**Kick-off: automated coagulation analyzer**

Hospital laboratories want clotting tests to run with little attention, day and night. We will build a floor-standing robot that doses plasma and reagents into cuvettes and times the clot. Expect 300 machines a year. Buyers own the machine for ten years and pay for repairs, so their technicians must reach wearing parts and electronics easily. Staff must change a needle by hand.

**Work**
- 150 tests an hour, each with up to four minutes at 37 °C and one minute of reading
- At least 180 sample tubes, 13 x 75 mm, barcoded, added while it runs
- At least 60 reagent vials, 18, 23 and 30 mm across, below 20 °C, some stirred
- Doses of 5 to 200 microlitres
- Customers' cuvettes: 10 x 5 x 16 mm, each with a 2.5 mm steel ball, 1,000 on a 360 mm roll. A clot slows the ball; other tests read light at 405 and 540 nm

**Place**
- Room at 15 to 32 °C, up to 60 % humidity
- Closed, at most 1.45 m wide and 1.4 m high; under a 2.1 m ceiling duct when open
- Rolls through a 900 mm doorway; at most 260 kg
- 230 V, at most 1,000 W

**Safety**
- IEC 61010-1
- Powered motion within a hand's reach pushes with at most 50 N; opening a guard over the robot stops it
- A burst 3 litre wash bottle stays inside the machine
- The main cover lifts with one hand, under 50 N, and stays up

This is a premium product, and reliability comes before price, but tooling must pay back at this volume. We have a normal instrument maker's workshops for sheet metal, machining, plastics and electronics, with outside suppliers for moulding, casting, extrusion, finishing and bought mechanisms.

The designer's answer:

**What 150 tests an hour demands**

One test starts every 24 s. At a little over four minutes each, incubation fills 150 x 4.25 / 60 = 11 wells; I provide 16, of which the sample needle reaches 12. With 10 s to swap cuvettes, reading fills 150 x 70 / 3600 = 2.9 channels; I provide four.

Each test needs three doses with rinses, at about 10 s each, and three cuvette moves at about 4 s. One arm would need 42 s. So there are four: a sample needle, two reagent needles and a suction pickup.

**Where everything lies**

Tubes stand at the left and chilled reagents in the middle. The measuring block lies behind the reagents, and the cuvette roll at the right. The arms travel above. Bottles, cards, computer and mains sit below deck.

A carousel would bring every tube to one point, but while it turns to load a rack, the needle must wait. I choose racks of five in three straight lanes. Fourteen racks per lane lie within reach of the sample needle: 3 x 14 x 5 = 210 tubes. Nine more places at the front of each lane take the racks that block a finished one: at most 13, with 18 places in the other two lanes. A plate under the store lifts one pin into one rack, so the other racks stand still for the needle.

The reagent drawer holds 6 + 24 + 40 = 70 vials, two of them stirred.

**Four arms on one pair of rails**

Four belts would cross the open bay and need four anchorages. Instead each arm carries its own motor and pinion along one shared rack. The price is moving motors and a cable chain for each arm.

The rails are 16 mm hardened shaft, 800 mm long. The rear ends of the arms weigh about 80 N together. Bunched at mid-span they would bend the rear rail by 80 x 800³ / (48 x 210,000 x 3,217) = 1.3 mm, and force the pinions down into the rack. A roller on each arm therefore runs on a land behind the rack's teeth. Rack and rail then sag together by about 0.2 mm.

A welded frame may be 3 mm out in width. Rails and rack are located at the right wall; at the left the rails slide in 14 mm deep sockets, and the rack's bracket has a slot.

**Drive forces**

I rate each motor at half its holding torque.

- Arm: 0.275 N m / 9 mm = 30 N. A 3.5 kg arm at 5 m/s² needs 18 N, plus seal drag.
- Head: 0.13 N m / 6.4 mm = 20 N. A 0.8 kg head at 10 m/s² needs 8 N.
- Lift: 0.13 N m / 7.2 mm = 18 N, against about 1 N of weight and a few newtons of friction.
- Syringe: a 2 mm lead gives about 140 N. Five bar on the 2.6 mm bore is 3 N, so plunger friction rules.
- Drawer, rack feed, shuttle, ejector and store pusher: a 20 mm lead limits the peak to 39 N. An 8 mm lead would push with up to 98 N, too much for a trapped hand, and over the open drawer a hand can reach racks that the pusher moves.
- Store pusher: this lead leaves it about 24 N. A lane of 23 full racks, at about 0.1 kg each and an assumed friction of 0.3, drags with 23 x 0.1 x 9.8 x 0.3 = 7 N.

The bushes on the rails are rated at 774 N and more, and each roller at 600 N, far above the arms' weight.

**A needle that goes where it is sent**

The lift is a square aluminium rod with a rack cut in one face. A close-fitting slot would bind or rattle. I bevel one edge, and a sprung pad wedges the rod against one wall and one 45 degree flank. That removes side play, and its friction is meant to hold the rod up without current; the spring force this takes is still to be worked out.

One full step of a syringe motor moves 0.01 mm x 5.3 mm² = 0.05 microlitre. The 50 mm stroke gives 265 microlitres.

The second reagent needle has a heated chamber of 127 microlitres. Warming that from 12 to 37 °C takes 13 J, about 1.1 s at 12 W.

**Warm block beside cold drawer**

The measuring block is milled aluminium with two 20 W heater mats. Each reading well has a coil on either side to swing the ball, and plastic cheeks for pickups and fibres, so no metal stands between pickup and ball.

In a hot room the coils alone could overheat the block. One coil of each pair works at a time: 4 x 1.5 = 6 W. A small cooler on the chiller's return draws 0.4 W/K x 25 K = 10 W, so the heaters always have something to control.

Closed-cell foam, 8 to 12 mm thick, wraps the vial block and cold plate against condensation. At 32 °C and 60 % humidity dew forms below 23 °C, so the bare coolant hoses will drip. They need foam sleeves, and a drawer chain with room for them.

**Materials and processes at 300 a year**

- Frame: steel tube, mostly 35 mm square, with 4 mm wall, sawn, tapped and welded in a jig. The wall takes a full diameter of M4 thread.
- Decks, walls and brackets: laser-cut, bent sheet; stainless round the bottles, waste bin and syringes.
- Doors and most covers: 3 mm ABS, vacuum formed with 3 degrees of draft. I don't expect injection tools this large to pay back.
- Lid: 2 mm aluminium, because either of its two gas struts must be able to carry it alone.
- Arm blocks and heads: milled aluminium. Screw sliders and lift guides: acetal.

Motors, ball bushes, drawer slides, pumps, chiller, computer, supply, sensors and cable chains are bought.

**Cables, hoses and spills**

Each arm's leads and tube run in a 12 mm chain in a trough along the rear of the bay. The drawer's coolant hoses and leads roll in a chain lying on its side in its tub.

The wash and drain pumps hang inside the bottle bay, so their joints drip into a tray. With its sump the tray holds about 3.9 litres, or 3.3 with the rack trays standing in it. A 3.5 litre bottle could overflow it, so the bottles hold 3.

**Building and repairing it**

The frame comes first, then floor units, deck, walls, syringes, loader, front covers and electronics. Drawer and measuring deck follow. The four arms are threaded on their rails at the bench and lowered in as one gantry. Chains, cuvette feed, rear panels, doors and lid close the machine.

The seven circuit cards slide out behind the left door and leave their looms behind. A needle comes off with its own nut.

**Check against the brief**

- Size: met. Closed, 1.28 m wide (limit 1.45) and 1.25 m high (1.4); open, 1.82 m (2.1). The open lid needs about 30 mm behind the machine.
- Doorway: met, at 0.79 m deep for 0.9 m.
- Mass: met, 226 kg of 260.
- Tubes and vials: met, 210 and 70 for 180 and 60; barcode reading is to be tested. Racks can be added during a run, but the tray loads and unloads in turn.
- Doses: range met; accuracy at 5 microlitres to be tested.
- 150 tests an hour: wells and channels suffice; the arms' sequence is to be tested.
- 37 °C and below 20 °C: to be tested at both room limits.
- Power: about 280 W for heat, pumps, lamp and fans, 220 W for 22 motors and 200 W for the computer, so 700 W before the supply's losses. To be measured.
- Hand force: to be tested. Drawer, rack feed, shuttle, ejector and store pusher peak at 0.8 x 0.26 N m x 0.6 x 6.28 / 20 mm = 39 N, at an assumed screw efficiency of 0.6, to be measured. Whether the pusher stays under 50 N and still moves every rack is to be tested.
- Guards: lid, hatch and pump door cut all motor drives; the open drawer stops the arms. How far the arms coast is to be tested. The cuvette-roll door has no switch; its sprocket pulls about 9 N at its peak.
- Spill: missed. The tray has room for 3 litres, but the bottles' shelf has no raised front edge, so part of a sudden burst can run out at the door, in front of the tray. The shelf needs a raised front edge, its height to be worked out for a sudden burst, that lifts out, as the waste bin has less than 20 mm of headroom to pass over it.
- Lid: missed, as it falls shut below about 17 degrees. Fully open it stays up: two struts, one at each side, hold it with 2 x 150 N x 0.125 m = 37 N m against about 10. A single strut would load the lid on one side and drop it if it failed; of the two, either alone holds the open lid with 19 N m. Lifting should take about 30 N, to be tested.
- Needle change by hand: to be tested, as the nut must seal finger-tight. The heated needle takes its heater and lead with it. Technicians' access: to be tried.
- Cuvettes: the 360 mm roll fits; its feed, the ball reading and both wavelengths are to be tested.
- IEC 61010-1: to be tested.
- Ten years: not shown. At up to 150 x 24 x 3,650 = 13 million tests, the wear of belts, pinions, screw nuts and chains is to be worked out.
- Little attention: a roll lasts 1,000 / 150 = 6.7 hours at full rate, so a busy night needs a new one. How long the wash lasts must be calculated.
- Cost and tooling payback: not costed; tools and parts must be priced for 300 a year before release.

Weak spots that stay open: the needles have no crash spring, and the lift's 29 N peak can bend one, so their holders need springs. The arms count steps without encoders, and a stalled arm blocks its neighbours; encoders must be added to catch a stall. Start doses above 127 microlitres are only partly prewarmed, so the chamber must grow to 200. The lid's fall below 17 degrees I do not accept: a damper, still to be sized, must slow it. There is no emergency stop button; the risk assessment must settle that.

The model that follows has none of these changes: the shelf's front edge, the lid's damper, the hoses' sleeves and roomier chain, the needle holders' springs, the arms' encoders and the larger chamber. No machine may be released until all are made.

design.py (build123d, millimetres) builds the pieces and their assembly, and ends with product, the parts list, where each made piece names the folder of its shop programs. Its other words: bodies: what moves as one, the first standing still; joins: how the copies of a body hold; joints: a tree, each at 0 in the pose drawn; stops: copies that meet at the end of a range; loops: pins that close a linkage; couples: gears, screws, belts and cables; springs: their two ends; cables: drawn only; order: each copy with the way it comes from, and how far; show: about six seconds of the product at work; yearly: how many are made in a year; spec: the ratings, loads, sizes and flows of such a product; drives: what moves each axis; tools: tool points with their payload. Part 1 of 8:

FILE: design.py
"""Floor-standing coagulation analyzer: four arms over a reagent drawer, a rack store and a measuring block.

Cabinet pieces have the machine's datum as their origin: on the floor, under the middle of the frame.
Arms, screw stages, side doors, lid and card cage are each built about an origin of their own.
"""

from collections import defaultdict
from contextlib import contextmanager
from functools import cache
from math import acos, atan2, ceil, copysign, cos, degrees, hypot, pi, radians, sin, sqrt, tan
from typing import NamedTuple

from build123d import *


X, Y, Z, ORIGIN = Vector(1, 0, 0), Vector(0, 1, 0), Vector(0, 0, 1), Vector(0, 0, 0)
CUT, SIDES = Mode.SUBTRACT, (-1, 1)

# Frame
HALF_W, HALF_D, FRAME_LOW, FRAME_TOP = 440, 300, 105, 1212
POST, SILL_H, HEADER_H, PLUG_H = 35, 50, 20, 3
TUBE_WALL, TUBE_R = 4, 5  # a full diameter of M4 thread in the wall
IN_W, IN_D = HALF_W - POST, HALF_D - POST
POST_X, POST_Y = HALF_W - POST / 2, HALF_D - POST / 2
WAIST_TOP, MULLION_X = 706, (-55, -5)
SILL_TOP, WAIST_LOW = FRAME_LOW + SILL_H, WAIST_TOP - POST
CASTOR_X, CASTOR_Y, CASTOR_H, CASTOR_WHEEL, CASTOR_TRAIL = 280, 215, 128, 100, 34
BEARER_T, BEARER_X, FLOOR_T = 8, 225, 2
FOOT_X, FOOT_Y, FOOT_LIFT, FOOT_BOSS = 385, 235, 30, (25, 58)
FOOT_D, FOOT_THREAD, FOOT_NUT = 12, 36, (18, 10.8)  # 20 of thread still holds with the castors 15 off the floor
FRAME_PLAY = 4  # what lies between the posts is this much short, as the welded frame's width may be 3 out
FLOOR_LOW = CASTOR_H + BEARER_T
FLOOR_TOP = FLOOR_LOW + FLOOR_T
DECK_T, WALL_T, REAR_T, BULKHEAD_T = 4, 3, 1.2, 2
DECK_TOP, BAY_W, FACE_Y = WAIST_TOP + DECK_T, IN_W - WALL_T, -HALF_D - BULKHEAD_T
WALL_Z, REAR_Z = (712, 1176), (108, 688, 691, 1182)
FAN_AT, FAN_SIZE, FAN_PITCH, INLET_AT, INLET_CUT = [(-150, 540), (290, 440)], 120, 105, (-60, 200), (28, 48)
BAY_FAN_AT, BAY_FAN_SIZE, BAY_FAN_PITCH, BAY_VENTS = (-130, 755), 80, 71.5, [(260, 755), (340, 755)]
COUPLER_CUTS, COUPLER_Z, COUPLER_DEPTH = {"Video": (32, 14), "Serial": (32, 14), "USB": (14.7, 19.3), "Network": (14.7, 19.3)}, 360, 28  # DE-15, DE-9 and keystone
COUPLERS = [("Video", -45), ("Serial", 0), ("Network", 40), ("USB", 65), ("USB", 90), ("USB", 115)]  # screen, laboratory link, keyboard, pointer, printer
BAY_WALL_Y, BAY_WALL_Z = 260, (130, 697)
STRIKE, STRIKE_HOLES, POST_HOLE_D, POST_STUD_AT = (14, 70, 1.2), 25, 6, (-277, 1091)
CATCH, CATCH_GAP, CATCH_PAD_T = (40, 12, 16), 5, 20

# Formed covers
SKIN, DRAFT, RIM_GAP = 3, 3, 0.3
LEAN = tan(radians(DRAFT))
DOOR_W, DOOR_EDGE, DOOR_CROWN, DOOR_CORNER, DOOR_RIM_R, DOOR_BAND = 600, 72, 92, 16, 7, 22
RIB_PITCH, RIB_R, GROOVE_R, RIB_LAND, RUN_OUT_R = 15, 9, 3.5, 0.05, 30
DOOR_X, DOOR_Y, LOWER_DOOR_Z, UPPER_DOOR_Z = 445, 10, (110, 688), (693, 1217)
DOOR_NOTCH_Y, DOOR_NOTCH_Z, DOOR_NOTCH_R, INSET_DEPTH, INSET_LOW = 70, 942, 10, 66, 849
INSET_T, INSET_STRAP, INSET_FLANGE, INSET_FLANGE_Y = 2, 30, 12, (-170, 230)
DOOR_KNOB_AT, DOOR_KNOB_STEM = (79.5, -245, 0), 6
DOOR_WEB_ROOM, DOOR_WEBS = (55, 550), {"Lower side door": (-8, -1, 6), "Roll door": (-6.5, 0.5, 7.5), "Pump door": (-6.5,)}  # in ribs from the middle
HINGE_L, HINGE_LEAF, HINGE_T, HINGE_LIFT, HINGE_HOLES, HINGE_INSET = 60, 20, 4, 4, (13, 18), 75
PANEL_X, PANEL_Z, PANEL_DEPTH, PANEL_R = (-440, -68), (103, 603), 78, 28
FRONT_DOOR_X, FRONT_DOOR_Z, FRONT_DEPTH, FRONT_DOOR_OPEN = (-45, 450), (108, 688), 42, 70
SIDE_DOOR_SWING, FRONT_DOOR_SWING = 117, 105
READER_PANEL_X, READER_PANEL_Z, READER_SLOT, READER_SLOT_R = (197, 447), (693, 883), (359, 821, 14, 80), 2.5
BELLY_X, BELLY_Y, BELLY_TOP, BELLY_R, BELLY_END_R, UPSTAND = (-436, -70), -475, 921, 92, 35, 6
BELLY_SLOPE = (613, 700)  # heights of the underside at the rim and at the front
CHIN_X, CHIN_Z = (-440, -73), (605, 715)
SHOULDER_X, SHOULDER_Y, SHOULDER_Z, SHOULDER_R = (-503, -400), -400, (780, 917), 14
NOSE_X, NOSE_Y, NOSE_Z, NOSE_R, NOSE_END_R, NOSE_BACK = (-695, -330), -468, (697, 830), 55, 42, -392
HATCH_X, HATCH_T, HATCH_TOP_Y, HATCH_SLOPE_Y, HATCH_HINGE_X = (-388, -106), 3, -376, -398, (-366, -128)
WINDOW_X, WINDOW_Z = (-356, -134), (815, 916)
HATCH_GRIP = (125, 11, 6)
HATCH_OPEN, HATCH_PIN_D, HATCH_HEAD_ROOM = 136.7, 2.5, 7  # open, it hangs against the lower panel
HATCH_MOUTH_X, HATCH_MOUTH_Y, HATCH_MOUTH_Z, HATCH_MOUTH_R = (-372, -122), -400, (700, 900), 10
VENT_COUNT, VENT_PITCH, VENT_W, VENT_Z = 32, 9, 4.5, (616, 642)
POD_X, POD_Y, POD_Z, POD_T, POD_R, POD_SILL, POD_HOOD_Y = (-690, -443), (-301, 65), (697, 840), 4, 36, 745, -42
BED_WAY_X, BED_WAY_Z, BED_WAY_R = (NOSE_X[0] - 12, SHOULDER_X[0] + 12), (POD_SILL, 896), 10
LUG_T, LUG_W, LUG_HOLE, LUG_LEG, SNAP_HOLE = 2, 24, 44, 28, 8

# Lid, shut, about its hinge
LID_HINGE_Y, LID_HINGE_Z, LID_OPEN, LID_HINGE_X = 304, 1213.5, 68, 372
LID_T, LID_H, LID_GAP, LID_DEPTH, FLAP_T, FLAP_H, FLAP_R = 2, 35, 1.5, 607, 40, 326, 25
LID_WINDOW_W, LID_WINDOW_Z, PANE_T, PANE_LAP = 760, (-254, 2), 3, 12
LIP_X, LIP_H, SEAL, EDGE_PAD, SIDE_SEAL = -66, 34, (345, 10, 6), (240, 10, 3), (570, 10, 3)
CROSS_RIB_Y, SPINE_W, RIB_H, FOAM_T = (-355, -210), 80, 20, 15
STRUT_X, STRUT_BRACKET_X, STRUT_PIN, STRUT_FOOT_Z, STRUT_L = 391.9, IN_W, (-125, 10), 1192, 365
STRUT_BOSS_D, STRUT_BOSS_L, STRUT_BRACKET_L = 14, 10, 60
HINGE_BAR = (10, 30)
LID_TOP = LID_GAP + LID_H

# Gantry; an arm's origin lies on its centre plane, level with the front rail
RAIL_D, RAIL_Z, FRONT_RAIL_Y, REAR_RAIL_Y, REAR_RAIL_UP, HOLDER_T = 16, 1035, -245, 240, 80, 6
RAIL_L, SOCKET_T, RACK_BRACKET, RACK_BRACKET_T = 2 * BAY_W - FRAME_PLAY, 14, (48, 16, 42), 3  # rails and rack are located at the right wall
HOLDER_W, SOCKET_W, PULLEY_WAY_D = 28, 24, 20  # the first arm's idler passes beside the socket, and its motor's shaft into the wall
BUFFER_D, BUFFER_L, END_BUFFER_L = 10, 14, 17
RACK_Y, RACK_H, X_MODULE, Z_MODULE, PINION_TEETH, BACKLASH = (216, 231), 25, 1, 0.8, 18, 0.1
X_MOTOR_Z = -65
RACK_PITCH_Z = RAIL_Z + X_MOTOR_Z - X_MODULE * PINION_TEETH / 2
RACK_LAND_Y, RACK_LAND_Z, ROLLER_X, ROLLER = 225, RACK_PITCH_Z - 1.5, 24, (16, 5)  # the track behind the teeth, and its roller
ARM_POSE = [(-35, 150, 0), (75, 150, 0), (185, 150, 0), (355, -20, -55)]  # arm x, head y, lift
ARM_FIRST, ARM_PITCH, ARM_TRAVEL, HEAD_RANGE, LIFT_TRAVEL, PICKUP_RANGE = -347, 85, 450, (-162, 155), 130, (-125, -15)
FRONT_BLOCK_W, FRONT_BLOCK_Y, FRONT_BLOCK_Z = 54, (-265, -215), (-20, 45)
REAR_PLATE_W, REAR_PLATE_Y, REAR_PLATE_Z = 60, (205, 215), (-96, 100)
REAR_BLOCK_W, REAR_BLOCK_END, REAR_BLOCK_H = 70, 260, 40
Y_ROD_D, Y_ROD_X, Y_ROD_Z, Y_ROD_SEAT, COLLAR = 10, -17, (-8, 33), 7, (18, 8)
BELT_X, BELT_Z, IDLER_Y, Y_MOTOR_Y, PULLEY_D, BELT_W, BELT_T = -38.5, 13, -223, 242, 12.22, 6, 1.4
LIFT_X, LIFT_ROD, LIFT_ROD_Z, PINION_Z = 5, 10, (-36, 139), -14
HEAD_X, HEAD_Y, HEAD_Z, HEAD_WEB = (-29, 38), (-34, -5), (-36, 46), 12
GUIDE_X, GUIDE_Z, GUIDE_T, SLIDE_PLAY = (-10, 38), (-36, 7), 15, 0.1
LIFT_FLOAT, PAD, PAD_XZ, PAD_BORE = 0.4, (4.9, 5), (2.6, -7), (5, 10)  # a sprung pad wedges the rod in its guide, this far off its three free sides
LIFT_BEVEL, FLANK_H = 3.2, 1.7  # the rod's rear edge on the toothed side, and the guide's 45 degree flank that bears on it behind the teeth
PAD_WIRE, PAD_SPRING_D, PAD_SPRING_L = 0.5, 4.6, PAD_BORE[1] + LIFT_FLOAT - PAD[1]
PINION_X = LIFT_X + LIFT_ROD / 2 - Z_MODULE + Z_MODULE * PINION_TEETH / 2
HOLDER_D, HOLDER_L, NEEDLE_D, NEEDLE_WALL, NEEDLE_L, STEM_L, CUP_L = 14, 22, 1.6, 0.4, 106, 54, 10
LIFT_BORE, PRESS, SLIP = 3.3, 0.04, 0.02
STUDS = {4: (9.5, 3.1, 1.5), 6: (11, 4.7, 2)}  # by thread: length, and diameter and width of the relief
HEATER_L, HEATER_GAP, FLAG_L, LIFT_HOME = 56, 15, 35, -18
CHAMBER_D, CHAMBER_LAP = 2.5, 3  # in the heater of needle 3
LEVEL_BOARD, LEVEL_AT, LEVEL_HOLES, LEVEL_PLUGS = (24, 40), (26, -10), [(-8, 12.5), (7, 12.5)], [(5, -16), (7, 5)]
SENSOR_D, SENSOR_PITCH, SENSOR_L, SENSOR_GAP, SENSOR_NUT, TARGET = 5, 0.5, 18, 0.8, (7, 2.5), (5.1, 1.5)  # M5 x 0.5 barrel

# Energy chains, one behind the other in a trough
TROUGH_X, TROUGH_Y, TROUGH_Z, TROUGH_T, TROUGH_POSTS = (-340, 398), (237, 299), 800, 2, [(-320, 255), (-200, 255), (388, 255)]
CHAIN_D, CHAIN_Y, CHAIN_PITCH, CHAIN_R, CHAIN_END, CHAIN_AXIS, CHAIN_BRACKET_X = 12, 248, 14, 37, (24, 13, 14), 8, -17

# Screw stage, along z from its motor's flange, its base toward -y
STAGE_W, STAGE_H, STAGE_END, SLIDER_L, STAGE_ROD_D, STAGE_ROD_X, STAGE_HOLES = 50, 44, 10, 24, 8, 17, 9
BLOCK_TOP = STAGE_H / 2 - 1  # what the slider carries passes over the end blocks
STAGE_SENSOR_Y, STAGE_COLLAR, FAST_LEAD = 11.5, (16, 8), 20  # this lead gives 39 N at most, where a hand can reach
SCREW_D, SCREW_BUSH_D, NUT_FLANGE, NUT_BARREL, NUT_HOLES = 8, 12, (22, 3.5), (10.2, 11.5), 8  # Tr8 flanged nut
SCREW_L = {"Eject": 70, "Pump": 100, "Feed": 345, "Drawer": 395, "Shuttle": 487, "Store": 527}

# Syringe pumps
PUMP_Y, PUMP_FLANGE_Z, PUMP_SPAN, PUMP_TRAVEL, SYRINGE_X = (177, 27, -123), 870, 160, 50, -470
PUMP_PANEL_X, PUMP_PANEL_Y, PUMP_PANEL_Z, PUMP_PANEL_T = -455, 260, (848, 1173), 1.5
VALVE_HEAD, BARREL_L, TRAP_AT = (35, 42, 50), 70, (-483, -205)

# Loader and store
TRACK_Z, LANE_Y, RACK_SIZE, RACK_TUBES, TUBE_PITCH = 767, (-388, -365), (82, 20, 40), 5, 16
LABEL_SLOT, RACK_FLOOR, RACK_CHAMFER, RACK_POCKET, RACK_POCKET_Y = (8, 10), 6, 1.5, (12, 6.5, 3.5), 4
BED_X, BED_Y, BED_T, BED_BASE_X, LANE_END = -580, 40, 2, -661, -745
SKIRT_Y, SKIRT_TOP, SKIRT_T = (-341, -64), 765, 1.5
BED_WALL_X, BED_WALL_Y, BED_WALL_TOP, BED_WALL_FLANGE, SERRATION, BED_BAR = -484, (-298, -46), 830, 20, (6, 2), (10, 785)
STORE_X, STORE_Y, STORE_Z, LANE_X, STORE_LANE_END, RACK_AT_Y = (-401, -81), (-392, 124), (760, 773), (-308, -223, -138), 118, 100
LANE_LIP, LANE_LAP = 10, 9  # the lane ends in a rebate of the store, flush with its floor
FEED_FLANGE_Y, FEED_TRAVEL, FEED_POSE = -19, 300, 164
DOG_W, DOG_Y, BLADE_T, BLADE_TOP, BLADE_SLOT = 30, (36, 44, 70), 2, 58, 3.5  # about the feed screw; no finger enters the slot
SHUTTLE_Y, SHUTTLE_FLANGE_X, SHUTTLE_TRAVEL, SHUTTLE_BASE_T = -408, -157, 443, 4
FORK_OFF, FORK_UP, FORK_PRONG, FORK_TIP_Y = 42, 20, 4, -372
EJECT_X, EJECT_FLANGE_Y, EJECT_TRAVEL = -515, -294, 25
EJECT_ARM_Y, EJECT_TIP_Y, EJECT_TIP_Z = (-381, -367), (-394, -389.5), (760, 776)
PUSH_X, PUSH_FLANGE_Y, PUSH_TRAVEL, PUSH_STROKE = -180.5, 151, 482, 222  # the stroke brings a rack under needle 1
PUSH_T, PIN_Y, PIN_D, PIN_STROKE, PIN_SLOT, SOLENOID = 3, -373, 4, 4, 7, (20, 15, 30)
PIN_CHAIN_D, PIN_CHAIN_R, PIN_CHAIN_END, PIN_CHAIN_FOOT = 6, 18, (24, 9, 8), (-108, 152)
HOOP_D, HOOP_X, HOOP_Y, HOOP_Z, HOOP_R = 8, -652, (-350, -55), (735, 916), 16
MIRROR, MIRROR_X, MIRROR_BEND_Z, MIRROR_ARM, TUBE_WINDOW_Y = (20, 58, 2), -472, 824, 46, -318

# Reagent drawer, shut
DRAWER_X, DRAWER_Y, DRAWER_Z, DRAWER_T, DRAWER_TRAVEL = (-50, 175), (-300, 56), (718, 815), 2, 350
DRAWER_FRONT_X, DRAWER_FRONT_Z, DRAWER_TOP_T = (-66, 194), (698, 883), 5
VIAL_Y, VIAL_DEPTH, VIAL_BLOCK_H, STIRRER = -62, 25, 45, (24, 17)
COLD_PLATE, JACKET_T, PLATE_FOAM_T = (120, 150, 12), 8, 10  # closed-cell foam keeps the room's air off the cold metal
HOSE_NOTCH_X, FOAM_WAY = (40, 98), 12  # in the foam under the block
VIAL_COLUMNS = [(30.5, 6, 35, [-81]), (23.5, 8, 26, [-51.5, -25.5, 0.5]), (18.5, 10, 21, [24, 45, 66, 87])]  # bore, wells, pitch and places
RUNNER_L, RUNNER_H, RUNNER_T, RUNNER_Z = 550, 35, 12.7, 735.5
DRAWER_DRIVE_X, DRAWER_FLANGE_Y, DRAWER_LINK_T = 225, 172, 1.5  # the link's screw heads pass under the measuring block's heater
DRAWER_CHAIN_D, DRAWER_CHAIN_R, DRAWER_CHAIN_END, DRAWER_CHAIN_Y = 16, 48, (24, 19, 18), (-28, 78)  # it lies on its side in the tub
DRAWER_SWITCH_XY, VIAL_PROBE_XY, VIAL_PROBE_DEPTH = (20, 80), (92, 30), 18

# Work deck
TOP_DECK_Z, TOP_DECK_Y, WELL_X, WELL_Y, WELL_TOP = (780, 783), (62, 188), (72, 185, 274), 150, 810
WELL_D, WELL_BASIN = 22, (16, 5)
WELL_CUP, WELL_LEAD_IN, WELL_DRAIN_OFF, DRAIN_HOSE, DRAIN_SOCKET = (4, 15), 1.5, 5.8, (4, 6), 6
BOARD_X, BOARD_Z, BOARD_T = (60, 380), (792, 856), 1.6
CUVETTE, CUVETTE_WALL, CUVETTE_FLANGE, BALL_D = (10, 5, 16), 0.8, (16, 1), 2.5
BLOCK_X, BLOCK_Y, BLOCK_Z = (-14, 293), (100, 136), (760, 790)
INCUBATOR_X, INCUBATOR_PITCH, CHANNEL_X, CHANNEL_DEPTH = 6, 18, (168, 200, 232, 264), 18
COIL, COIL_OFF, POLE, PICKUP, FIBRE_END = (9, 11), 11, 3, (6, 14), (3, 15)
HEATER_MAT, HEATER_X, THERMISTOR, THERMISTOR_X, THERMISTOR_Z = (132, 30, 1), (67, 213.5), (4, 22), (69, 216), 766
COOLER_X, COOLER_T, COOLER_H = (160, 280), 8, 12
AIRWAY_X, AIRWAY_SPAN, AIRWAY_Y, AIRWAY_LOW, SHUTTLE_SIZE, STATION_X = (-52, 444), (63, 91), 80, 760, (24, 12, 16), -30
CHUTE_AT, CHUTE_D, CHUTE_WALL, CHUTE_L = (320, -150), 40, 2, 122
SPROCKET_Z, SPROCKET_D, ROLL_AT, ROLL_D, REEL_AT, REEL_D, STRIP_X = 823, 44, (-75, 985), 360, (190, 960), 100, 422
FLUTES, ROLL_WOUND_D, REEL_CORE_D, NOZZLE_D = 24, 344, 40, 1
WEDGE_T, WEDGE_W, WEDGE_ANGLE, WEDGE_REACH, WEDGE_GROOVE, STRIPPER_TOP = 0.5, 8, 25, 4.7, (9, 1), 798.5
OPTICS_AT, OPTICS_BOX, FILTER_D, FILTER_OFF = (60, 245), (60, 86, 86), 70, 27
LENS, LENS_BARREL, LENS_FLANGE = (12, 6), (16, 33), (20, 3)

# Lower bays
LINER_X, LINER_BACK, LINER_T, SHELF_TOP, SHELF_LIP = (-5, 370), 30, 1.2, 408, 30
BOTTLE_X, BOTTLE_Y, BOTTLE, BIN_X, BIN = (59, 191), -167, (95, 190, 185), 318, (96, 200, 240)
BOTTLE_CAP = (40, 21)  # behind the middle, and above the shoulder
TRAY, TRAY_AT, TRAY_COUNT, TRAY_STACK = (146, 260, 29), (266, -120), 4, 27.25
DRIP_X, DRIP_Y, DRIP_H, PROBE, PROBE_X = (-12, 377), (-263, 36), 17.5, (8, 195), 14
SUMP_X, SUMP_Y, SUMP_H, COCK_AT, COCK_D, LEAK_AT = (12, 218), (-240, 14), 48, (115, -205), 12, (50, -5)
GRATE_X, GRATE_Y, SHELF_DRAIN_D = (2, 363), (-252, 25), 12
PUMP_Z, WASH_PUMP, WASH_PUMP_X, DRAIN_PUMP = 520, (42, 58, 80), (25, 75, 125), (70, 70, 80)
GUIDE_WALL_X, GUIDE_WALL_Y, GUIDE_WALL_H = (110, 140), (-280, -80), 40
CAGE_X, CAGE_Z, CAGE_DEPTH, CAGE_T, SLOT_PITCH, FACE_H = -436, 532, 205, 1.5, 52, 270
CAGE_SHIM, CAGE_SIDE_T, PLUG_PANEL_X, PLUG_PANEL_Z, PLUG_PANEL_T = 1.5, 2, (171, 193), (-14, 104), 3
CAGE_HALF = IN_D - CAGE_SHIM - CAGE_SIDE_T  # inside
CARD, CARD_PLAY, CARD_GUIDE_T = (160, 233.35), 0.3, 6  # 6U Eurocard
FACE_T, FACE_HALF = 3, SLOT_PITCH / 2 - 0.5
CARD_Y = FACE_HALF - FACE_T  # the card's underside, on its face's flange
COMPUTER_X, COMPUTER_Y, COMPUTER_Z = (-401, -90), (-167, 263), (158, 394)
FLOPPY_AT, OPTICAL_AT, FLOPPY, OPTICAL = (177, 340), (3, 347), (101.6, 25.4), (149, 42)  # 3.5 and 5.25 inch bays
FUSE_AT = [(-196, z) for z in (311, 293, 253, 235, 217, 199)] + [(-236, z) for z in (365, 347, 329, 311, 293, 253)]


# ---------------------------------------------------------------- features, used inside BuildPart


def aim(at, z, x=None):
    """A place whose z axis points that way."""
    return Location(Plane(Vector(at), x_dir=x or (Y if abs(Vector(z).X) > 0.9 else X), z_dir=z))


def about(width, middle=0):
    return middle - width / 2, middle + width / 2


def mid(span):
    return (span[0] + span[1]) / 2


def size(span):
    return abs(span[1] - span[0])


def block(xs, ys, zs, mode=Mode.ADD, r=0, along=Axis.Z):
    """A box between limits; r rounds its edges along one axis."""
    solid = Solid.make_box(size(xs), size(ys), size(zs), Plane((min(xs), min(ys), min(zs))))
    add(solid.fillet(r, solid.edges().filter_by(along)) if r else solid, mode=mode)


def rounds(points, way, d, length, mode=Mode.ADD):
    """A cylinder from each point, running that way."""
    with Locations(*[aim(p, way) for p in points]):
        Cylinder(d / 2, length, align=(Align.CENTER, Align.CENTER, Align.MIN), mode=mode)


def drill(points, way, d, depth):
    rounds(points, way, d, depth, CUT)


def seat(points, way, d, depth, lead=0.5):
    """A fitting bore with a lead-in chamfer."""
    with Locations(*[aim(p, -way) for p in points]):
        CounterSinkHole(d / 2, d / 2 + lead, depth, 90)


def tapped(points, way, d, depth):
    """A metric thread, with its tap drill three pitches deeper."""
    drill(points, way, d, depth)
    drill(points, way, round(d - PITCH[d], 1), depth + 3 * PITCH[d])


def turned(*profile):
    """Revolves (diameter, z) corners about z."""
    with BuildSketch(Plane.XZ) as section:
        Polygon(*[(d / 2, z) for d, z in profile], align=None)
    revolve(section.sketch, Axis.Z)


def tube(xs, ys, zs):
    """Frame tube, open along its longest side."""
    spans = [xs, ys, zs]
    long = max(range(3), key=lambda k: size(spans[k]))
    along = (Axis.X, Axis.Y, Axis.Z)[long]
    block(*spans, r=TUBE_R, along=along)
    block(*[about(size(s) - 2 * TUBE_WALL * (k != long), mid(s)) for k, s in enumerate(spans)], CUT, TUBE_R - TUBE_WALL, along)


def section_plane(axis, at):
    """The plane across an axis: its points are (y, z), (x, z) or (x, y)."""
    return {"x": Plane.YZ.offset(at), "y": Plane.XZ.offset(-at), "z": Plane.XY.offset(at)}[axis]


def offset_path(corners, t):
    """Lines and arcs t to the left of a path of corners (u, v, radius)."""
    points = [Vector(c[0], c[1]) for c in corners]
    ways = [(b - a).normalized() for a, b in zip(points, points[1:])]
    lefts = [Z.cross(w) * t for w in ways]
    edges, start = [], points[0] + lefts[0]
    for k, corner in enumerate(corners[1:-1]):
        a, b, r = ways[k], ways[k + 1], corner[2]
        back = r * tan(acos(a.dot(b)) / 2)
        enter, leave = points[k + 1] - a * back + lefts[k], points[k + 1] + b * back + lefts[k + 1]
        edges += [Edge.make_line(start, enter), Edge.make_tangent_arc(enter, a, leave)]
        start = leave
    return edges + [Edge.make_line(start, points[-1] + lefts[-1])]


def folded(axis, span, corners, t, mode=Mode.ADD):
    """Bent sheet that lies to the left of the corners (u, v), with an inside radius of t unless a third number gives it."""
    path = [corners[0]]
    for a, b, c in zip(corners, corners[1:], corners[2:]):
        turns_left = (b[0] - a[0]) * (c[1] - b[1]) > (b[1] - a[1]) * (c[0] - b[0])
        path.append((b[0], b[1], (b[2] if len(b) > 2 else t) + t * turns_left))
    near, far = offset_path(path + [corners[-1]], 0), offset_path(path + [corners[-1]], t)
    ends = [Edge.make_line(near[0] @ 0, far[0] @ 0), Edge.make_line(near[-1] @ 1, far[-1] @ 1)]
    extrude(section_plane(axis, min(span)) * Face(Wire(near + far + ends)), size(span), dir={"x": X, "y": Y, "z": Z}[axis], mode=mode)


def prism(axis, span, corners, mode=Mode.ADD):
    """A polygon of corners (u, v), extruded between two limits."""
    with BuildSketch(section_plane(axis, min(span))) as outline:
        Polygon(*corners, align=None)
    extrude(outline.sketch, size(span), dir={"x": X, "y": Y, "z": Z}[axis], mode=mode)


def cover_body(axis, span, corners, end_r, t=0, past=0):
    """The solid under a formed cover, t inside its skin. The corners run anticlockwise from rim to rim; both ends are drafted and rounded."""
    rim = corners[0][0 if axis == "x" else 1]
    side = offset_path(corners, t)
    tips = [(side[0] @ 0) - (side[0] % 0) * (past + 5), (side[-1] @ 1) + (side[-1] % 1) * (past + 5)]
    side = [Edge.make_line(tips[0], side[0] @ 1), *side[1:-1], Edge.make_line(side[-1] @ 0, tips[1]), Edge.make_line(*tips)]
    low, high, far = span[0] + t, span[1] - t, 250
    wedge = [(low - past * LEAN, rim + past), (low + far * LEAN, rim - far), (high - far * LEAN, rim - far), (high + past * LEAN, rim + past)]
    with BuildPart() as body:
        extrude(section_plane(axis, span[0] - 10) * Face(Wire(side)), size(span) + 20, dir=X if axis == "x" else Z)
        if axis == "x":
            prism("z", (-2000, 2000), wedge, Mode.INTERSECT)
        else:
            prism("x", (-2000, 2000), [(y, z) for z, y in wedge], Mode.INTERSECT)
        ends = [f for f in body.faces() if abs(f.normal_at().dot(X if axis == "x" else Z)) > 0.99]
        fillet([e for f in ends for e in f.edges() if e.center().Y < rim + past - 0.01], end_r - t)
    return body.part


def pan_body(xs, zs, rim, depth, side_r, end_r, t=0, past=0):
    """A drafted rectangular cover that stands depth in front of its rim."""
    lean = depth * LEAN
    return cover_body("z", zs, [(xs[0], rim), (xs[0] + lean, rim - depth, side_r), (xs[1] - lean, rim - depth, side_r), (xs[1], rim)], end_r, t, past)


def skin(body):
    """Adds the skin of a formed cover: its body less the tool's."""
    add(body())
    add(body(SKIN, 1), mode=CUT)


def spur_outline(module):
    """Involute pinion of PINION_TEETH, one tooth on +x."""
    pitch = module * PINION_TEETH / 2
    base, root, tip = pitch * cos(radians(20)), pitch - 1.25 * module, pitch + module
    involute = lambda r: tan(acos(min(base / r, 1))) - acos(min(base / r, 1))
    half = lambda r: (pi * module / 2 - BACKLASH) / (2 * pitch) + involute(pitch) - involute(r)
    polar = lambda r, angle: (r * cos(angle), r * sin(angle))
    with BuildSketch() as outline:
        with BuildLine():
            for k in range(PINION_TEETH):
                a, step = 2 * pi * k / PINION_TEETH, 2 * pi / PINION_TEETH
                for s in SIDES:
                    ThreePointArc(*[polar(r, a + s * half(r)) for r in (base, (base + tip) / 2, tip)])
                Line(polar(tip, a - half(tip)), polar(tip, a + half(tip)))
                Polyline(polar(base, a + half(base)), polar(root, a + 1.2 * half(base)), polar(root, a + step - 1.2 * half(base)), polar(base, a + step - half(base)))
        make_face()
    return outline.sketch


def rack_gaps(module, first, count, pitch_line):
    """Corners (along, across) of the cutter for a rack whose teeth point across; first is the middle of a gap."""
    flank = lambda h: pi * module / 4 + h * tan(radians(20))
    gap = [(-flank(1.2 * module), 1.2 * module), (-flank(-1.25 * module), -1.25 * module), (flank(-1.25 * module), -1.25 * module), (flank(1.2 * module), 1.2 * module)]
    corners = [(first + k * pi * module + u, pitch_line + v) for k in range(count) for u, v in gap]
    return corners + [(corners[-1][0], pitch_line + 3 * module), (corners[0][0], pitch_line + 3 * module)]


# ---------------------------------------------------------------- screws

PITCH = {3: 0.5, 4: 0.7, 5: 0.8, 6: 1, 6.35: 0.907, 8: 1.25, 10: 1.5, 12: 1.75}
CLEARANCE = {3: 3.4, 4: 4.5, 5: 5.5, 6: 6.6, 8: 9}
CLINCH = {3: (4.2, 6.3, 1.5), 4: (5.4, 7.9, 2)}  # self-clinching nuts: shank, body and height
HEADS = {"Button": ("ISO7380", {3: (5.7, 1.65), 4: (7.6, 2.2)}), "Cap": ("ISO4762", {3: (5.5, 3), 4: (7, 4), 5: (8.5, 5), 8: (13, 8)})}


class Screws(NamedTuple):
    """A set of like screws: where their heads bear, the way that they are driven, and the thickness that they clamp."""

    d: int
    length: float
    grip: float
    way: Vector
    points: list
    head: str = "Button"

    def moved(self, place):
        return self._replace(points=[(place * Pos(p)).position for p in self.points], way=Plane(place * aim(ORIGIN, self.way)).z_dir)


def clear(*sets, sunk=0):
    """Clearance holes for these screws; sunk is the depth of a counterbore."""
    for s in sets:
        drill(s.points, s.way, CLEARANCE[s.d], s.grip)
        if sunk:
            drill(s.points, -s.way, 2 * s.d, sunk)


def tap(*sets):
    """Threads for these screws, in the piece behind the one that they clamp."""
    for s in sets:
        tapped([Vector(p) + s.way * s.grip for p in s.points], s.way, s.d, s.length - s.grip + 1)


def clinch_places(screws, sheet):
    """Self-clinching nuts on the far face of the sheet that these screws go into."""
    return [aim(Vector(p) + screws.way * (screws.grip + sheet), screws.way) for p in screws.points]


def clinch_holes(screws, sheet):
    drill([at.position for at in clinch_places(screws, sheet)], -screws.way, CLINCH[screws.d][0], sheet)


def square(pitch):
    return [(u * pitch / 2, v * pitch / 2) for u in SIDES for v in SIDES]


def motor_screws(place, grip, length):
    """Four screws through a plate into a NEMA 17 flange at that place."""
    return Screws(3, length, grip, -Z, [(u, v, grip) for u, v in square(NEMA17_PITCH)], "Cap").moved(place)


def motor_mount(place, plate, screws, sunk=0):
    """The pilot bore and screw holes of a NEMA 17 motor."""
    drill([place.position], Plane(place).z_dir, MOTOR_BORE, plate)
    clear(screws, sunk=sunk)


def leaf_place(pin, along, face):
    """A hinge leaf that runs along from its pin, with its open side toward face."""
    return aim(pin, along.cross(face), along)


def leaf_screws(place, sheet=0):
    """Through a fixed leaf into the frame, or through that much sheet into a moving leaf."""
    reach, half = HINGE_HOLES
    if sheet:
        return Screws(4, 2 * ceil(sheet / 2) + 4, sheet, Y, [(reach, -HINGE_LIFT - sheet, s * half) for s in SIDES]).moved(place)
    return Screws(4, 8, HINGE_T, -Y, [(reach, HINGE_T - HINGE_LIFT, s * half) for s in SIDES]).moved(place)


def lugs_on(xs, zs, rim, left=(), right=(), top=(), bottom=()):
    """Places of the lugs inside a formed cover, given along each of its walls."""
    spots = [((xs[0] + SKIN, rim, z), X) for z in left] + [((xs[1] - SKIN, rim, z), -X) for z in right]
    spots += [((x, rim, zs[1] - SKIN), -Z) for x in top] + [((x, rim, zs[0] + SKIN), Z) for x in bottom]
    return [aim(at, -Y, inward) for at, inward in spots]


def lug_screws(lugs):
    return Screws(4, 6, BULKHEAD_T, -Y, [(lug * Pos(LUG_HOLE, 0, -BULKHEAD_T)).position for lug in lugs])


def stage_screws(place, span, plate):
    """From behind a plate into both end blocks of a screw stage."""
    points = [(s * STAGE_HOLES, -STAGE_H / 2 - plate, z) for s in SIDES for z in (STAGE_END / 2, span + 1.5 * STAGE_END)]
    return Screws(4, 10, plate, Y, points).moved(place)


def slider_screws(place, grip, length, head="Button"):
    """Through a piece into the top of a stage's slider at that place."""
    return Screws(4, length, grip, -Y, [(s * STAGE_HOLES, STAGE_H / 2 + grip, 0) for s in SIDES], head).moved(place)


def slider_at(stage, out):
    """The slider's place when it stands that far out from the motor block."""
    return stage * Pos(0, 0, STAGE_END + SLIDER_L / 2 + out)


# ---------------------------------------------------------------- places and screw patterns

NEMA17_SIDE, NEMA17_L, NEMA17_PITCH, NEMA17_PILOT = 42.3, 34, 31, 22
MOTOR_BORE = NEMA17_PILOT + 0.2
NEMA23_SIDE, NEMA23_L, NEMA23_PITCH, NEMA23_PILOT, NEMA23_FLANGE = 56.4, 41, 47.14, 38.1, 5

CASTORS = [(sx * CASTOR_X, sy * CASTOR_Y) for sx in SIDES for sy in SIDES]
FEET = [(sx * FOOT_X, sy * FOOT_Y) for sx in SIDES for sy in SIDES]
CASTOR_HOLES = [(u * 40, v * 30) for u in SIDES for v in SIDES]
CASTOR_SCREWS = Screws(8, 12, 3, Z, [(x + u, y + v, CASTOR_H - 3) for x, y in CASTORS for u, v in CASTOR_HOLES], "Cap")
FLOOR_SCREWS = Screws(4, 8, FLOOR_T, -Z, [(s * x, s * y, FLOOR_TOP) for x, y in ((280, 257), (392, -257)) for s in SIDES])
BAY_WALL_SCREWS = Screws(4, 6, REAR_T, -X, [(HALF_W + REAR_T, s * 200, z) for s in SIDES for z in (142, 688)])
STRIKE_AT = [aim((-HALF_W, -POST_Y, z), -X, Y) for z in (235, 550)] + [aim((-17, -HALF_D, 400), -Y, X)]
STRIKE_SCREWS = Screws(3, 6, STRIKE[2], -Z, [(0, s * STRIKE_HOLES, STRIKE[2]) for s in SIDES])
DECK_SCREWS = Screws(4, 8, DECK_T, -Z, [(x, sy * POST_Y, DECK_TOP) for x in (-380, 0, 380) for sy in SIDES])
WALL_SCREWS = {s: Screws(4, 8, WALL_T, X * s, [(s * BAY_W, sy * POST_Y, z) for sy in SIDES for z in (800, 1160)]) for s in SIDES}
REAR_SCREWS = [Screws(4, 6, REAR_T, -Y, [(s * POST_X, HALF_D + REAR_T, z) for s in SIDES for z in zs]) for zs in ((140, 400, 660), (720, 940, 1160))]
FAN_SCREWS = Screws(4, 10, REAR_T, -Y, [(x + u, HALF_D + REAR_T, z + v) for x, z in FAN_AT for u, v in square(FAN_PITCH)])
BAY_FAN_SCREWS = FAN_SCREWS._replace(points=[(BAY_FAN_AT[0] + u, HALF_D + REAR_T, BAY_FAN_AT[1] + v) for u, v in square(BAY_FAN_PITCH)])
LINER_SCREWS = [Screws(4, 6, LINER_T, -X, [(LINER_X[0] + LINER_T, -POST_Y, z) for z in (200, 630)]), Screws(4, 6, LINER_T, Y, [(IN_W + 9, -HALF_D - LINER_T, z) for z in (260, 540)])]

# Doors: a side door's origin lies in the middle of its rim, with x outward and its hinges at +y
DOOR_PIN = Vector(-1, DOOR_W / 2 - SKIN - HINGE_LIFT * hypot(1, LEAN) + LEAN, 0)
SIDE_DOORS = {(s, zs): Pos(s * DOOR_X, DOOR_Y, mid(zs)) * Rot(0, 90 - 90 * s, 0) for s in SIDES for zs in (LOWER_DOOR_Z, UPPER_DOOR_Z)}
FRONT_PIN = Vector(FRONT_DOOR_X[1] - SKIN - HINGE_LIFT, -HALF_D - HINGE_LIFT, 0)
FRONT_RIM = FRONT_PIN.Y - 1
FRONT_DOOR_AT = Pos(FRONT_PIN) * Rot(0, 0, FRONT_DOOR_OPEN) * Pos(-FRONT_PIN)
LID_AT = Pos(0, LID_HINGE_Y, LID_HINGE_Z) * Rot(-LID_OPEN, 0, 0)


def door_leaves(zs, moving):
    along, face = (Vector(1, -LEAN, 0).normalized(), Vector(-LEAN, -1, 0).normalized()) if moving else (-Y, X)
    return [leaf_place(DOOR_PIN + Z * s * (size(zs) / 2 - HINGE_INSET), along, face) for s in SIDES]


FRONT_PINS = [FRONT_PIN + Z * z for z in (FRONT_DOOR_Z[0] + HINGE_INSET, FRONT_DOOR_Z[1] - HINGE_INSET)]
FRONT_FIXED = [leaf_place(p, -X, -Y) for p in FRONT_PINS]
FRONT_MOVING = [leaf_place(p, Vector(-LEAN, -1, 0).normalized(), Vector(-1, LEAN, 0).normalized()) for p in FRONT_PINS]
LID_FIXED = [leaf_place(Vector(s * LID_HINGE_X, LID_HINGE_Y, LID_HINGE_Z), -Z, Y) for s in SIDES]
LID_MOVING = [leaf_place(X * s * LID_HINGE_X, Z, Y) for s in SIDES]
SIDE_HINGE_SCREWS = {s: [leaf_screws(at * leaf) for (side, zs), at in SIDE_DOORS.items() if side == s for leaf in door_leaves(zs, False)] for s in SIDES}
STRUT_TOP = (LID_AT * Pos(STRUT_X, *STRUT_PIN)).position
STRUT_FOOT = Vector(STRUT_X, STRUT_TOP.Y - sqrt(STRUT_L**2 - (STRUT_TOP.Z - STRUT_FOOT_Z) ** 2), STRUT_FOOT_Z)
STRUTS = {"left strut": -1, "right strut": 1}  # the two points above are the right one's

VENT_X = [mid(HATCH_X) + (k - (VENT_COUNT - 1) / 2) * VENT_PITCH for k in range(VENT_COUNT)]
PANEL_LUGS = lugs_on(PANEL_X, PANEL_Z, FACE_Y, left=(290, 520), right=(290, 520))
HOUSING_LUGS = lugs_on(BELLY_X, (CHIN_Z[0], BELLY_TOP), FACE_Y, top=(-340, -160))
CHIN_LUGS = lugs_on(BELLY_X, (CHIN_Z[0], BELLY_TOP), FACE_Y, bottom=(-340, -160))
READER_LUGS = lugs_on(READER_PANEL_X, READER_PANEL_Z, FACE_Y, top=(235, 300), bottom=(270,))
DRAWER_LUGS = lugs_on(DRAWER_FRONT_X, DRAWER_FRONT_Z, FACE_Y, left=(760, 845), right=(760, 845))
READER_FOOT_SCREWS = Screws(4, 6, 2, -Z, [(x, -256, DECK_TOP + 2) for x in (262, 318)])
SCANNER_AT = [aim((READER_SLOT[0], -HALF_D, READER_SLOT[1]), Y, Z), aim((MIRROR_X, FACE_Y, 872), -Y, X)]
SCANNER_SCREWS = [Screws(3, 6, 2, Z, [(u * 14, u * 14, -2) for u in SIDES]).moved(at) for at in SCANNER_AT]
MIRROR_AT = aim((MIRROR_X, FACE_Y, MIRROR_BEND_Z), Z - Y, X) * Pos(0, -4 - MIRROR[1] / 2, 0)

# Gantry
HOLDER_AT = [(FRONT_RAIL_Y, RAIL_Z), (REAR_RAIL_Y, RAIL_Z + REAR_RAIL_UP)]
HOLDER_SCREWS = {s: Screws(4, 8, WALL_T, -X * s, [(s * IN_W, y, z + v * 22) for y, z in HOLDER_AT for v in SIDES]) for s in SIDES}
RACK_LOW = RACK_PITCH_Z + X_MODULE - RACK_H
RACK_SCREWS = {  # the right wall holds the rack's end, and the left one its bracket
    1: Screws(4, 12, WALL_T, -X, [(IN_W, mid(RACK_Y), RACK_LOW + z) for z in (6, 16)]),
    -1: Screws(4, 8, WALL_T, X, [(-IN_W, mid(RACK_Y), RACK_LOW - z) for z in (20, 34)]),
}
RACK_FOOT_SCREWS = Screws(4, 10, RACK_BRACKET_T, Z, [(x - BAY_W, mid(RACK_Y), RACK_LOW - RACK_BRACKET_T) for x in (24, 38)])
X_MOTOR_AT = aim((0, REAR_PLATE_Y[0], X_MOTOR_Z), Y)
Y_MOTOR_AT = aim((-REAR_PLATE_W / 2, Y_MOTOR_Y, BELT_Z), -X)
Z_MOTOR_AT = aim((PINION_X, HEAD_Y[1] - HEAD_WEB, PINION_Z), Y)
X_MOTOR_SCREWS = Screws(4, 12, NEMA23_FLANGE, Z, [(u, v, -NEMA23_FLANGE) for u, v in square(NEMA23_PITCH)], "Cap").moved(X_MOTOR_AT)
Y_MOTOR_SCREWS, Z_MOTOR_SCREWS = motor_screws(Y_MOTOR_AT, 3, 6)._replace(head="Button"), motor_screws(Z_MOTOR_AT, 8.5, 12)
REAR_BLOCK_SCREWS = Screws(4, 16, size(REAR_PLATE_Y), Y, [(u * 20, REAR_PLATE_Y[0], REAR_RAIL_UP + v * 13) for u in SIDES for v in SIDES], "Cap")
Y_ROD_SCREWS = Screws(5, 12, size(REAR_PLATE_Y) - Y_ROD_SEAT, -Y, [(Y_ROD_X, REAR_PLATE_Y[1], z) for z in Y_ROD_Z], "Cap")
Y_PLATE_SCREWS = Screws(4, 10, 3, X, [(-REAR_PLATE_W / 2 - 3, mid(REAR_PLATE_Y), z) for z in (-22, 48)])
JUNCTION_Y, JUNCTION_Z = (REAR_PLATE_Y[1], 255), (-50, -16)
JUNCTION_SCREWS = Screws(3, 16, size(REAR_PLATE_Y), Y, [(s * 15, REAR_PLATE_Y[0], -24) for s in SIDES], "Cap")
CHAIN_PLANES = [CHAIN_Y + k * CHAIN_PITCH for k in range(len(ARM_POSE))]
CHAIN_Z = TROUGH_Z + TROUGH_T + CHAIN_AXIS, TROUGH_Z + TROUGH_T + CHAIN_AXIS + 2 * CHAIN_R  # the lower run and the upper
CHAIN_FOOT_AT = [Pos(ARM_FIRST + k * ARM_PITCH + ARM_TRAVEL / 2 + CHAIN_BRACKET_X, y, TROUGH_Z + TROUGH_T) for k, y in enumerate(CHAIN_PLANES)]
CHAIN_HEAD_AT = [aim((CHAIN_BRACKET_X, y, CHAIN_Z[1] + CHAIN_AXIS - RAIL_Z), -Z) for y in CHAIN_PLANES]
CHAIN_SCREWS = Screws(3, 5, 2, -Z, [(s * 6, 0, 2) for s in SIDES])
CHAIN_BRACKET_SCREWS = Screws(3, 8, TROUGH_T, -Y, [(CHAIN_BRACKET_X, JUNCTION_Y[1] + TROUGH_T, z) for z in (-24, -42)])
TROUGH_SCREWS = Screws(4, 8, TROUGH_T, -Z, [(x, y, TROUGH_Z + TROUGH_T) for x, y in TROUGH_POSTS])
ROLLER_AT = aim((ROLLER_X, REAR_PLATE_Y[1], RACK_LAND_Z + ROLLER[0] / 2 - RAIL_Z), Y)
LEVEL_PLACE = Pos(*LEVEL_AT, GUIDE_Z[1] + 8)
LEVEL_POSTS = [(LEVEL_PLACE * Pos(u, v, -8)).position for u, v in LEVEL_HOLES]
GUIDE_SCREWS = Screws(3, 20, GUIDE_T, -Y, [(x, HEAD_Y[1] + GUIDE_T, z) for x, z in ((-5.5, -31), (-5.5, -22), (33, PINION_Z))], "Cap")
CLAMP_X, CLAMP_Z = (BELT_X - BELT_W / 2 - 2.5, HEAD_X[0]), (0, 17)
CLAMP_L, CLAMP_SUNK, BELT_GRIPS = 26, 3, (-8, 0, 8)
CLAMP_SCREWS = Screws(3, 16, size(CLAMP_X) - CLAMP_SUNK, X, [(CLAMP_X[0] + CLAMP_SUNK, mid(HEAD_Y) + s * 7, BELT_Z) for s in SIDES], "Cap")

# Screw stages
STAGE_MOTOR_SCREWS = motor_screws(Location(), 6.5, 10)
NUT_SCREWS = Screws(3, 10, NUT_FLANGE[1], Z, [(0, s * NUT_HOLES, -SLIDER_L / 2 - NUT_FLANGE[1]) for s in SIDES], "Cap")
STAGE_Z = DECK_TOP + STAGE_H / 2
PUMP_AT = [aim((-IN_W - STAGE_H / 2, y, PUMP_FLANGE_Z), Z, Y) for y in PUMP_Y]
FEED_AT = aim((BED_X, FEED_FLANGE_Y, STAGE_Z), -Y, X)
EJECT_AT = aim((EJECT_X, EJECT_FLANGE_Y, STAGE_Z), -Y, X)
SHUTTLE_AT = aim((SHUTTLE_FLANGE_X, SHUTTLE_Y, STAGE_Z + SHUTTLE_BASE_T), -X, -Y)
PUSH_AT = aim((PUSH_X, PUSH_FLANGE_Y, STAGE_Z), -Y, X)
DRAWER_DRIVE_AT = aim((DRAWER_DRIVE_X, DRAWER_FLANGE_Y, STAGE_Z), -Y, X)
PUMP_SCREWS = [stage_screws(at, PUMP_SPAN, WALL_T) for at in PUMP_AT]
FEED_SCREWS = stage_screws(FEED_AT, FEED_TRAVEL + SLIDER_L, DECK_T)
EJECT_SCREWS = stage_screws(EJECT_AT, EJECT_TRAVEL + SLIDER_L, DECK_T)
SHUTTLE_SCREWS = stage_screws(SHUTTLE_AT, SHUTTLE_TRAVEL + SLIDER_L, SHUTTLE_BASE_T)
PUSH_SCREWS = stage_screws(PUSH_AT, PUSH_TRAVEL + SLIDER_L, DECK_T)
DRAWER_DRIVE_SCREWS = stage_screws(DRAWER_DRIVE_AT, DRAWER_TRAVEL + SLIDER_L, DECK_T)
SYRINGE_UP = -SYRINGE_X - IN_W - STAGE_H / 2  # from a pump's screw to its syringe
PLUNGER_SCREWS = slider_screws(Location(), SYRINGE_UP + 9 - STAGE_H / 2, 40, "Cap")
VALVE_SCREWS = slider_screws(Pos(0, BLOCK_TOP - STAGE_H / 2, PUMP_SPAN + 1.5 * STAGE_END), VALVE_HEAD[0], 40, "Cap")
VALVE_LOW = PUMP_SPAN + STAGE_END - 4

PUMP_PANEL_POSTS = [(y, z) for y in (97, -53) for z in (897, 1113)] + [(246, 897), (256, 1113)]  # the last stands beside the rail's socket
LINE_FILTER, LINE_FILTER_AT = (29, 18, 14), [aim((PUMP_PANEL_X, y + 40.5, 1041), -X, Y) for y in PUMP_Y]
LINE_FILTER_SCREWS = Screws(3, 20, LINE_FILTER[2], -Z, [(s * 7.5, 0, LINE_FILTER[2]) for s in SIDES], "Cap")
LINE_FILTER_POSTS = [(p.Y, p.Z) for at in LINE_FILTER_AT for p in LINE_FILTER_SCREWS.moved(at).points]

# Loader
BED_BASE_SCREWS = Screws(4, 8, DECK_T, -Z, [(-POST_X, y, DECK_TOP) for y in (-235, -100, 35)])
SHUTTLE_BASE_SCREWS = Screws(4, 8, SHUTTLE_BASE_T, -Z, [(x, y, DECK_TOP + SHUTTLE_BASE_T) for x, y in ((-340, -254), (-235, -254), (-530, -374), (-470, -374))])
BED_POSTS = [(BED_X + s * 33, y) for s in SIDES for y in (-320, -15)]
LANE_POST = (-654, -372)  # stands free on the base, under the lane's end
BED_SCREWS = Screws(4, 10, DECK_T, Z, [(x, y, WAIST_TOP) for x, y in BED_POSTS])
SOCKET_SCREWS = Screws(4, 10, DECK_T, Z, [(HOOP_X, y, WAIST_TOP) for y in HOOP_Y])
SKIRT_SCREWS = Screws(4, 6, SKIRT_T, -Z, [(BED_BASE_X + 13, y, DECK_TOP + SKIRT_T) for y in (-300, -105)])
BED_WALL_SCREWS = Screws(4, 6, SKIRT_T, -Z, [(BED_WALL_X + 12, y, DECK_TOP + SKIRT_T) for y in (-225, -70)])
RACK_SENSOR_AT = Vector(BED_X - 25, mid(LANE_Y), TRACK_Z - 0.5)
POD_SCREWS = Screws(4, 14, WAIST_TOP - POD_Z[0], Z, [(x, y, POD_Z[0]) for x in (-635, -470) for y in (-260, 40)])
STORE_POSTS = [(x, y) for x in (-372, -87) for y in (-250, 95)]  # beside the way of the pins
STORE_SCREWS = Screws(4, 10, 4, -Z, [(x, y, STORE_Z[0] + 4) for x, y in STORE_POSTS])
PIN_CHAIN_FOOT_AT = Pos(*PIN_CHAIN_FOOT, DECK_TOP) * Rot(0, 0, 90)

# Drawer, shut
DRAWER_MID = mid(DRAWER_X)
RUNNER_X = {s: DRAWER_MID + s * size(DRAWER_X) / 2 for s in SIDES}
RUNNER_FRONT = -HALF_D + 4
RUNNER_IN, RUNNER_OUT = (30, 180, 320), (30, 275, 520)
RUNNER_IN_SCREWS = {s: Screws(4, 5, DRAWER_T, X * s, [(RUNNER_X[s] - s * DRAWER_T, RUNNER_FRONT + y, RUNNER_Z) for y in RUNNER_IN]) for s in SIDES}
RUNNER_OUT_SCREWS = {s: Screws(4, 5, 2, -X * s, [(RUNNER_X[s] + s * (RUNNER_T + 2), RUNNER_FRONT + y, RUNNER_Z) for y in RUNNER_OUT]) for s in SIDES}
RUNNER_FOOT_SCREWS = Screws(4, 6, 2, -Z, [(RUNNER_X[s] + s * (RUNNER_T - 14), RUNNER_FRONT + y, DECK_TOP + 2) for s in SIDES for y in (60, 490)])
VIAL_WELLS = [(bore, [(DRAWER_MID + x, VIAL_Y + (k - (count - 1) / 2) * pitch) for x in xs for k in range(count)]) for bore, count, pitch, xs in VIAL_COLUMNS]
LARGE_WELLS, MIDDLE_WELLS, SMALL_WELLS = [wells for _, wells in VIAL_WELLS]
STIRRED = LARGE_WELLS[2:4]
VIAL_BLOCK_X, VIAL_BLOCK_Y = about(204, DRAWER_MID), about(218, VIAL_Y)
VIAL_POSTS = [(DRAWER_MID + u * 70, VIAL_Y + v * 84) for u in SIDES for v in SIDES]
VIAL_POST_SCREWS = Screws(4, 10, DRAWER_T, Z, [(x, y, DRAWER_Z[0]) for x, y in VIAL_POSTS])
DRAWER_TOP_SCREWS = Screws(3, 10, DRAWER_TOP_T, -Z, [(DRAWER_MID + u, VIAL_Y + s * v, DRAWER_Z[1] + DRAWER_TOP_T) for u, v in ((-38.5, 52), (55.5, 42)) for s in SIDES])
DRAWER_LINK_SCREWS = Screws(4, 6, DRAWER_LINK_T, -X, [(DRAWER_X[1] + DRAWER_LINK_T, y, 774) for y in (20, 42)])
DRAWER_FLOOR = DRAWER_Z[0] + DRAWER_T
DRAWER_CHAIN_HEAD_AT, DRAWER_CHAIN_FOOT_AT = [Pos(DRAWER_MID + s * DRAWER_CHAIN_R, y, DRAWER_FLOOR) * Rot(0, 0, 90) for s, y in zip(SIDES, DRAWER_CHAIN_Y)]
DRAWER_CHAIN_Z = DRAWER_FLOOR + CHAIN_SCREWS.grip + DRAWER_CHAIN_D / 2

# Work deck
TOP_DECK_POSTS = [(-25, 172), (385, 160), (270, -205), (385, -205), (385, 20), (150, 172)]
TOP_DECK_SCREWS = Screws(4, 8, size(TOP_DECK_Z), -Z, [(x, y, TOP_DECK_Z[1]) for x, y in TOP_DECK_POSTS])
BLOCK_POSTS = [(-7, mid(BLOCK_Y)), (141, mid(BLOCK_Y)), (286, mid(BLOCK_Y))]
BLOCK_SCREWS = Screws(4, 35, size(BLOCK_Z) - 4, -Z, [(x, y, BLOCK_Z[1] - 4) for x, y in BLOCK_POSTS], "Cap")
INCUBATOR = [(INCUBATOR_X + k * INCUBATOR_PITCH, mid(BLOCK_Y) + s * 7) for k in range(8) for s in SIDES]
AIRWAY_SCREWS = Screws(3, 10, size(TOP_DECK_Z), -Z, [(x, AIRWAY_SPAN[0] + 5.5, TOP_DECK_Z[1]) for x in (0, 190, 370)])
STRIPPER_SCREWS = Screws(3, 10, size(TOP_DECK_Z), -Z, [(x, AIRWAY_SPAN[0] + 5.5, TOP_DECK_Z[1]) for x in (410, 438)])
STRIPPER_WALL_Y = AIRWAY_Y + CUVETTE[1] / 2 + 0.7
WEDGE_SCREWS = Screws(3, 5, WEDGE_T, -Z, [(STRIP_X + s * 9, AIRWAY_SPAN[1] - 3.5, STRIPPER_TOP + WEDGE_T) for s in SIDES])
WELL_SCREWS = Screws(3, 10, size(TOP_DECK_Z), Z, [(s * 7.5, 0, -size(TOP_DECK_Z)) for s in SIDES])
WELL_AT = [Pos(x, WELL_Y, TOP_DECK_Z[1]) for x in WELL_X]
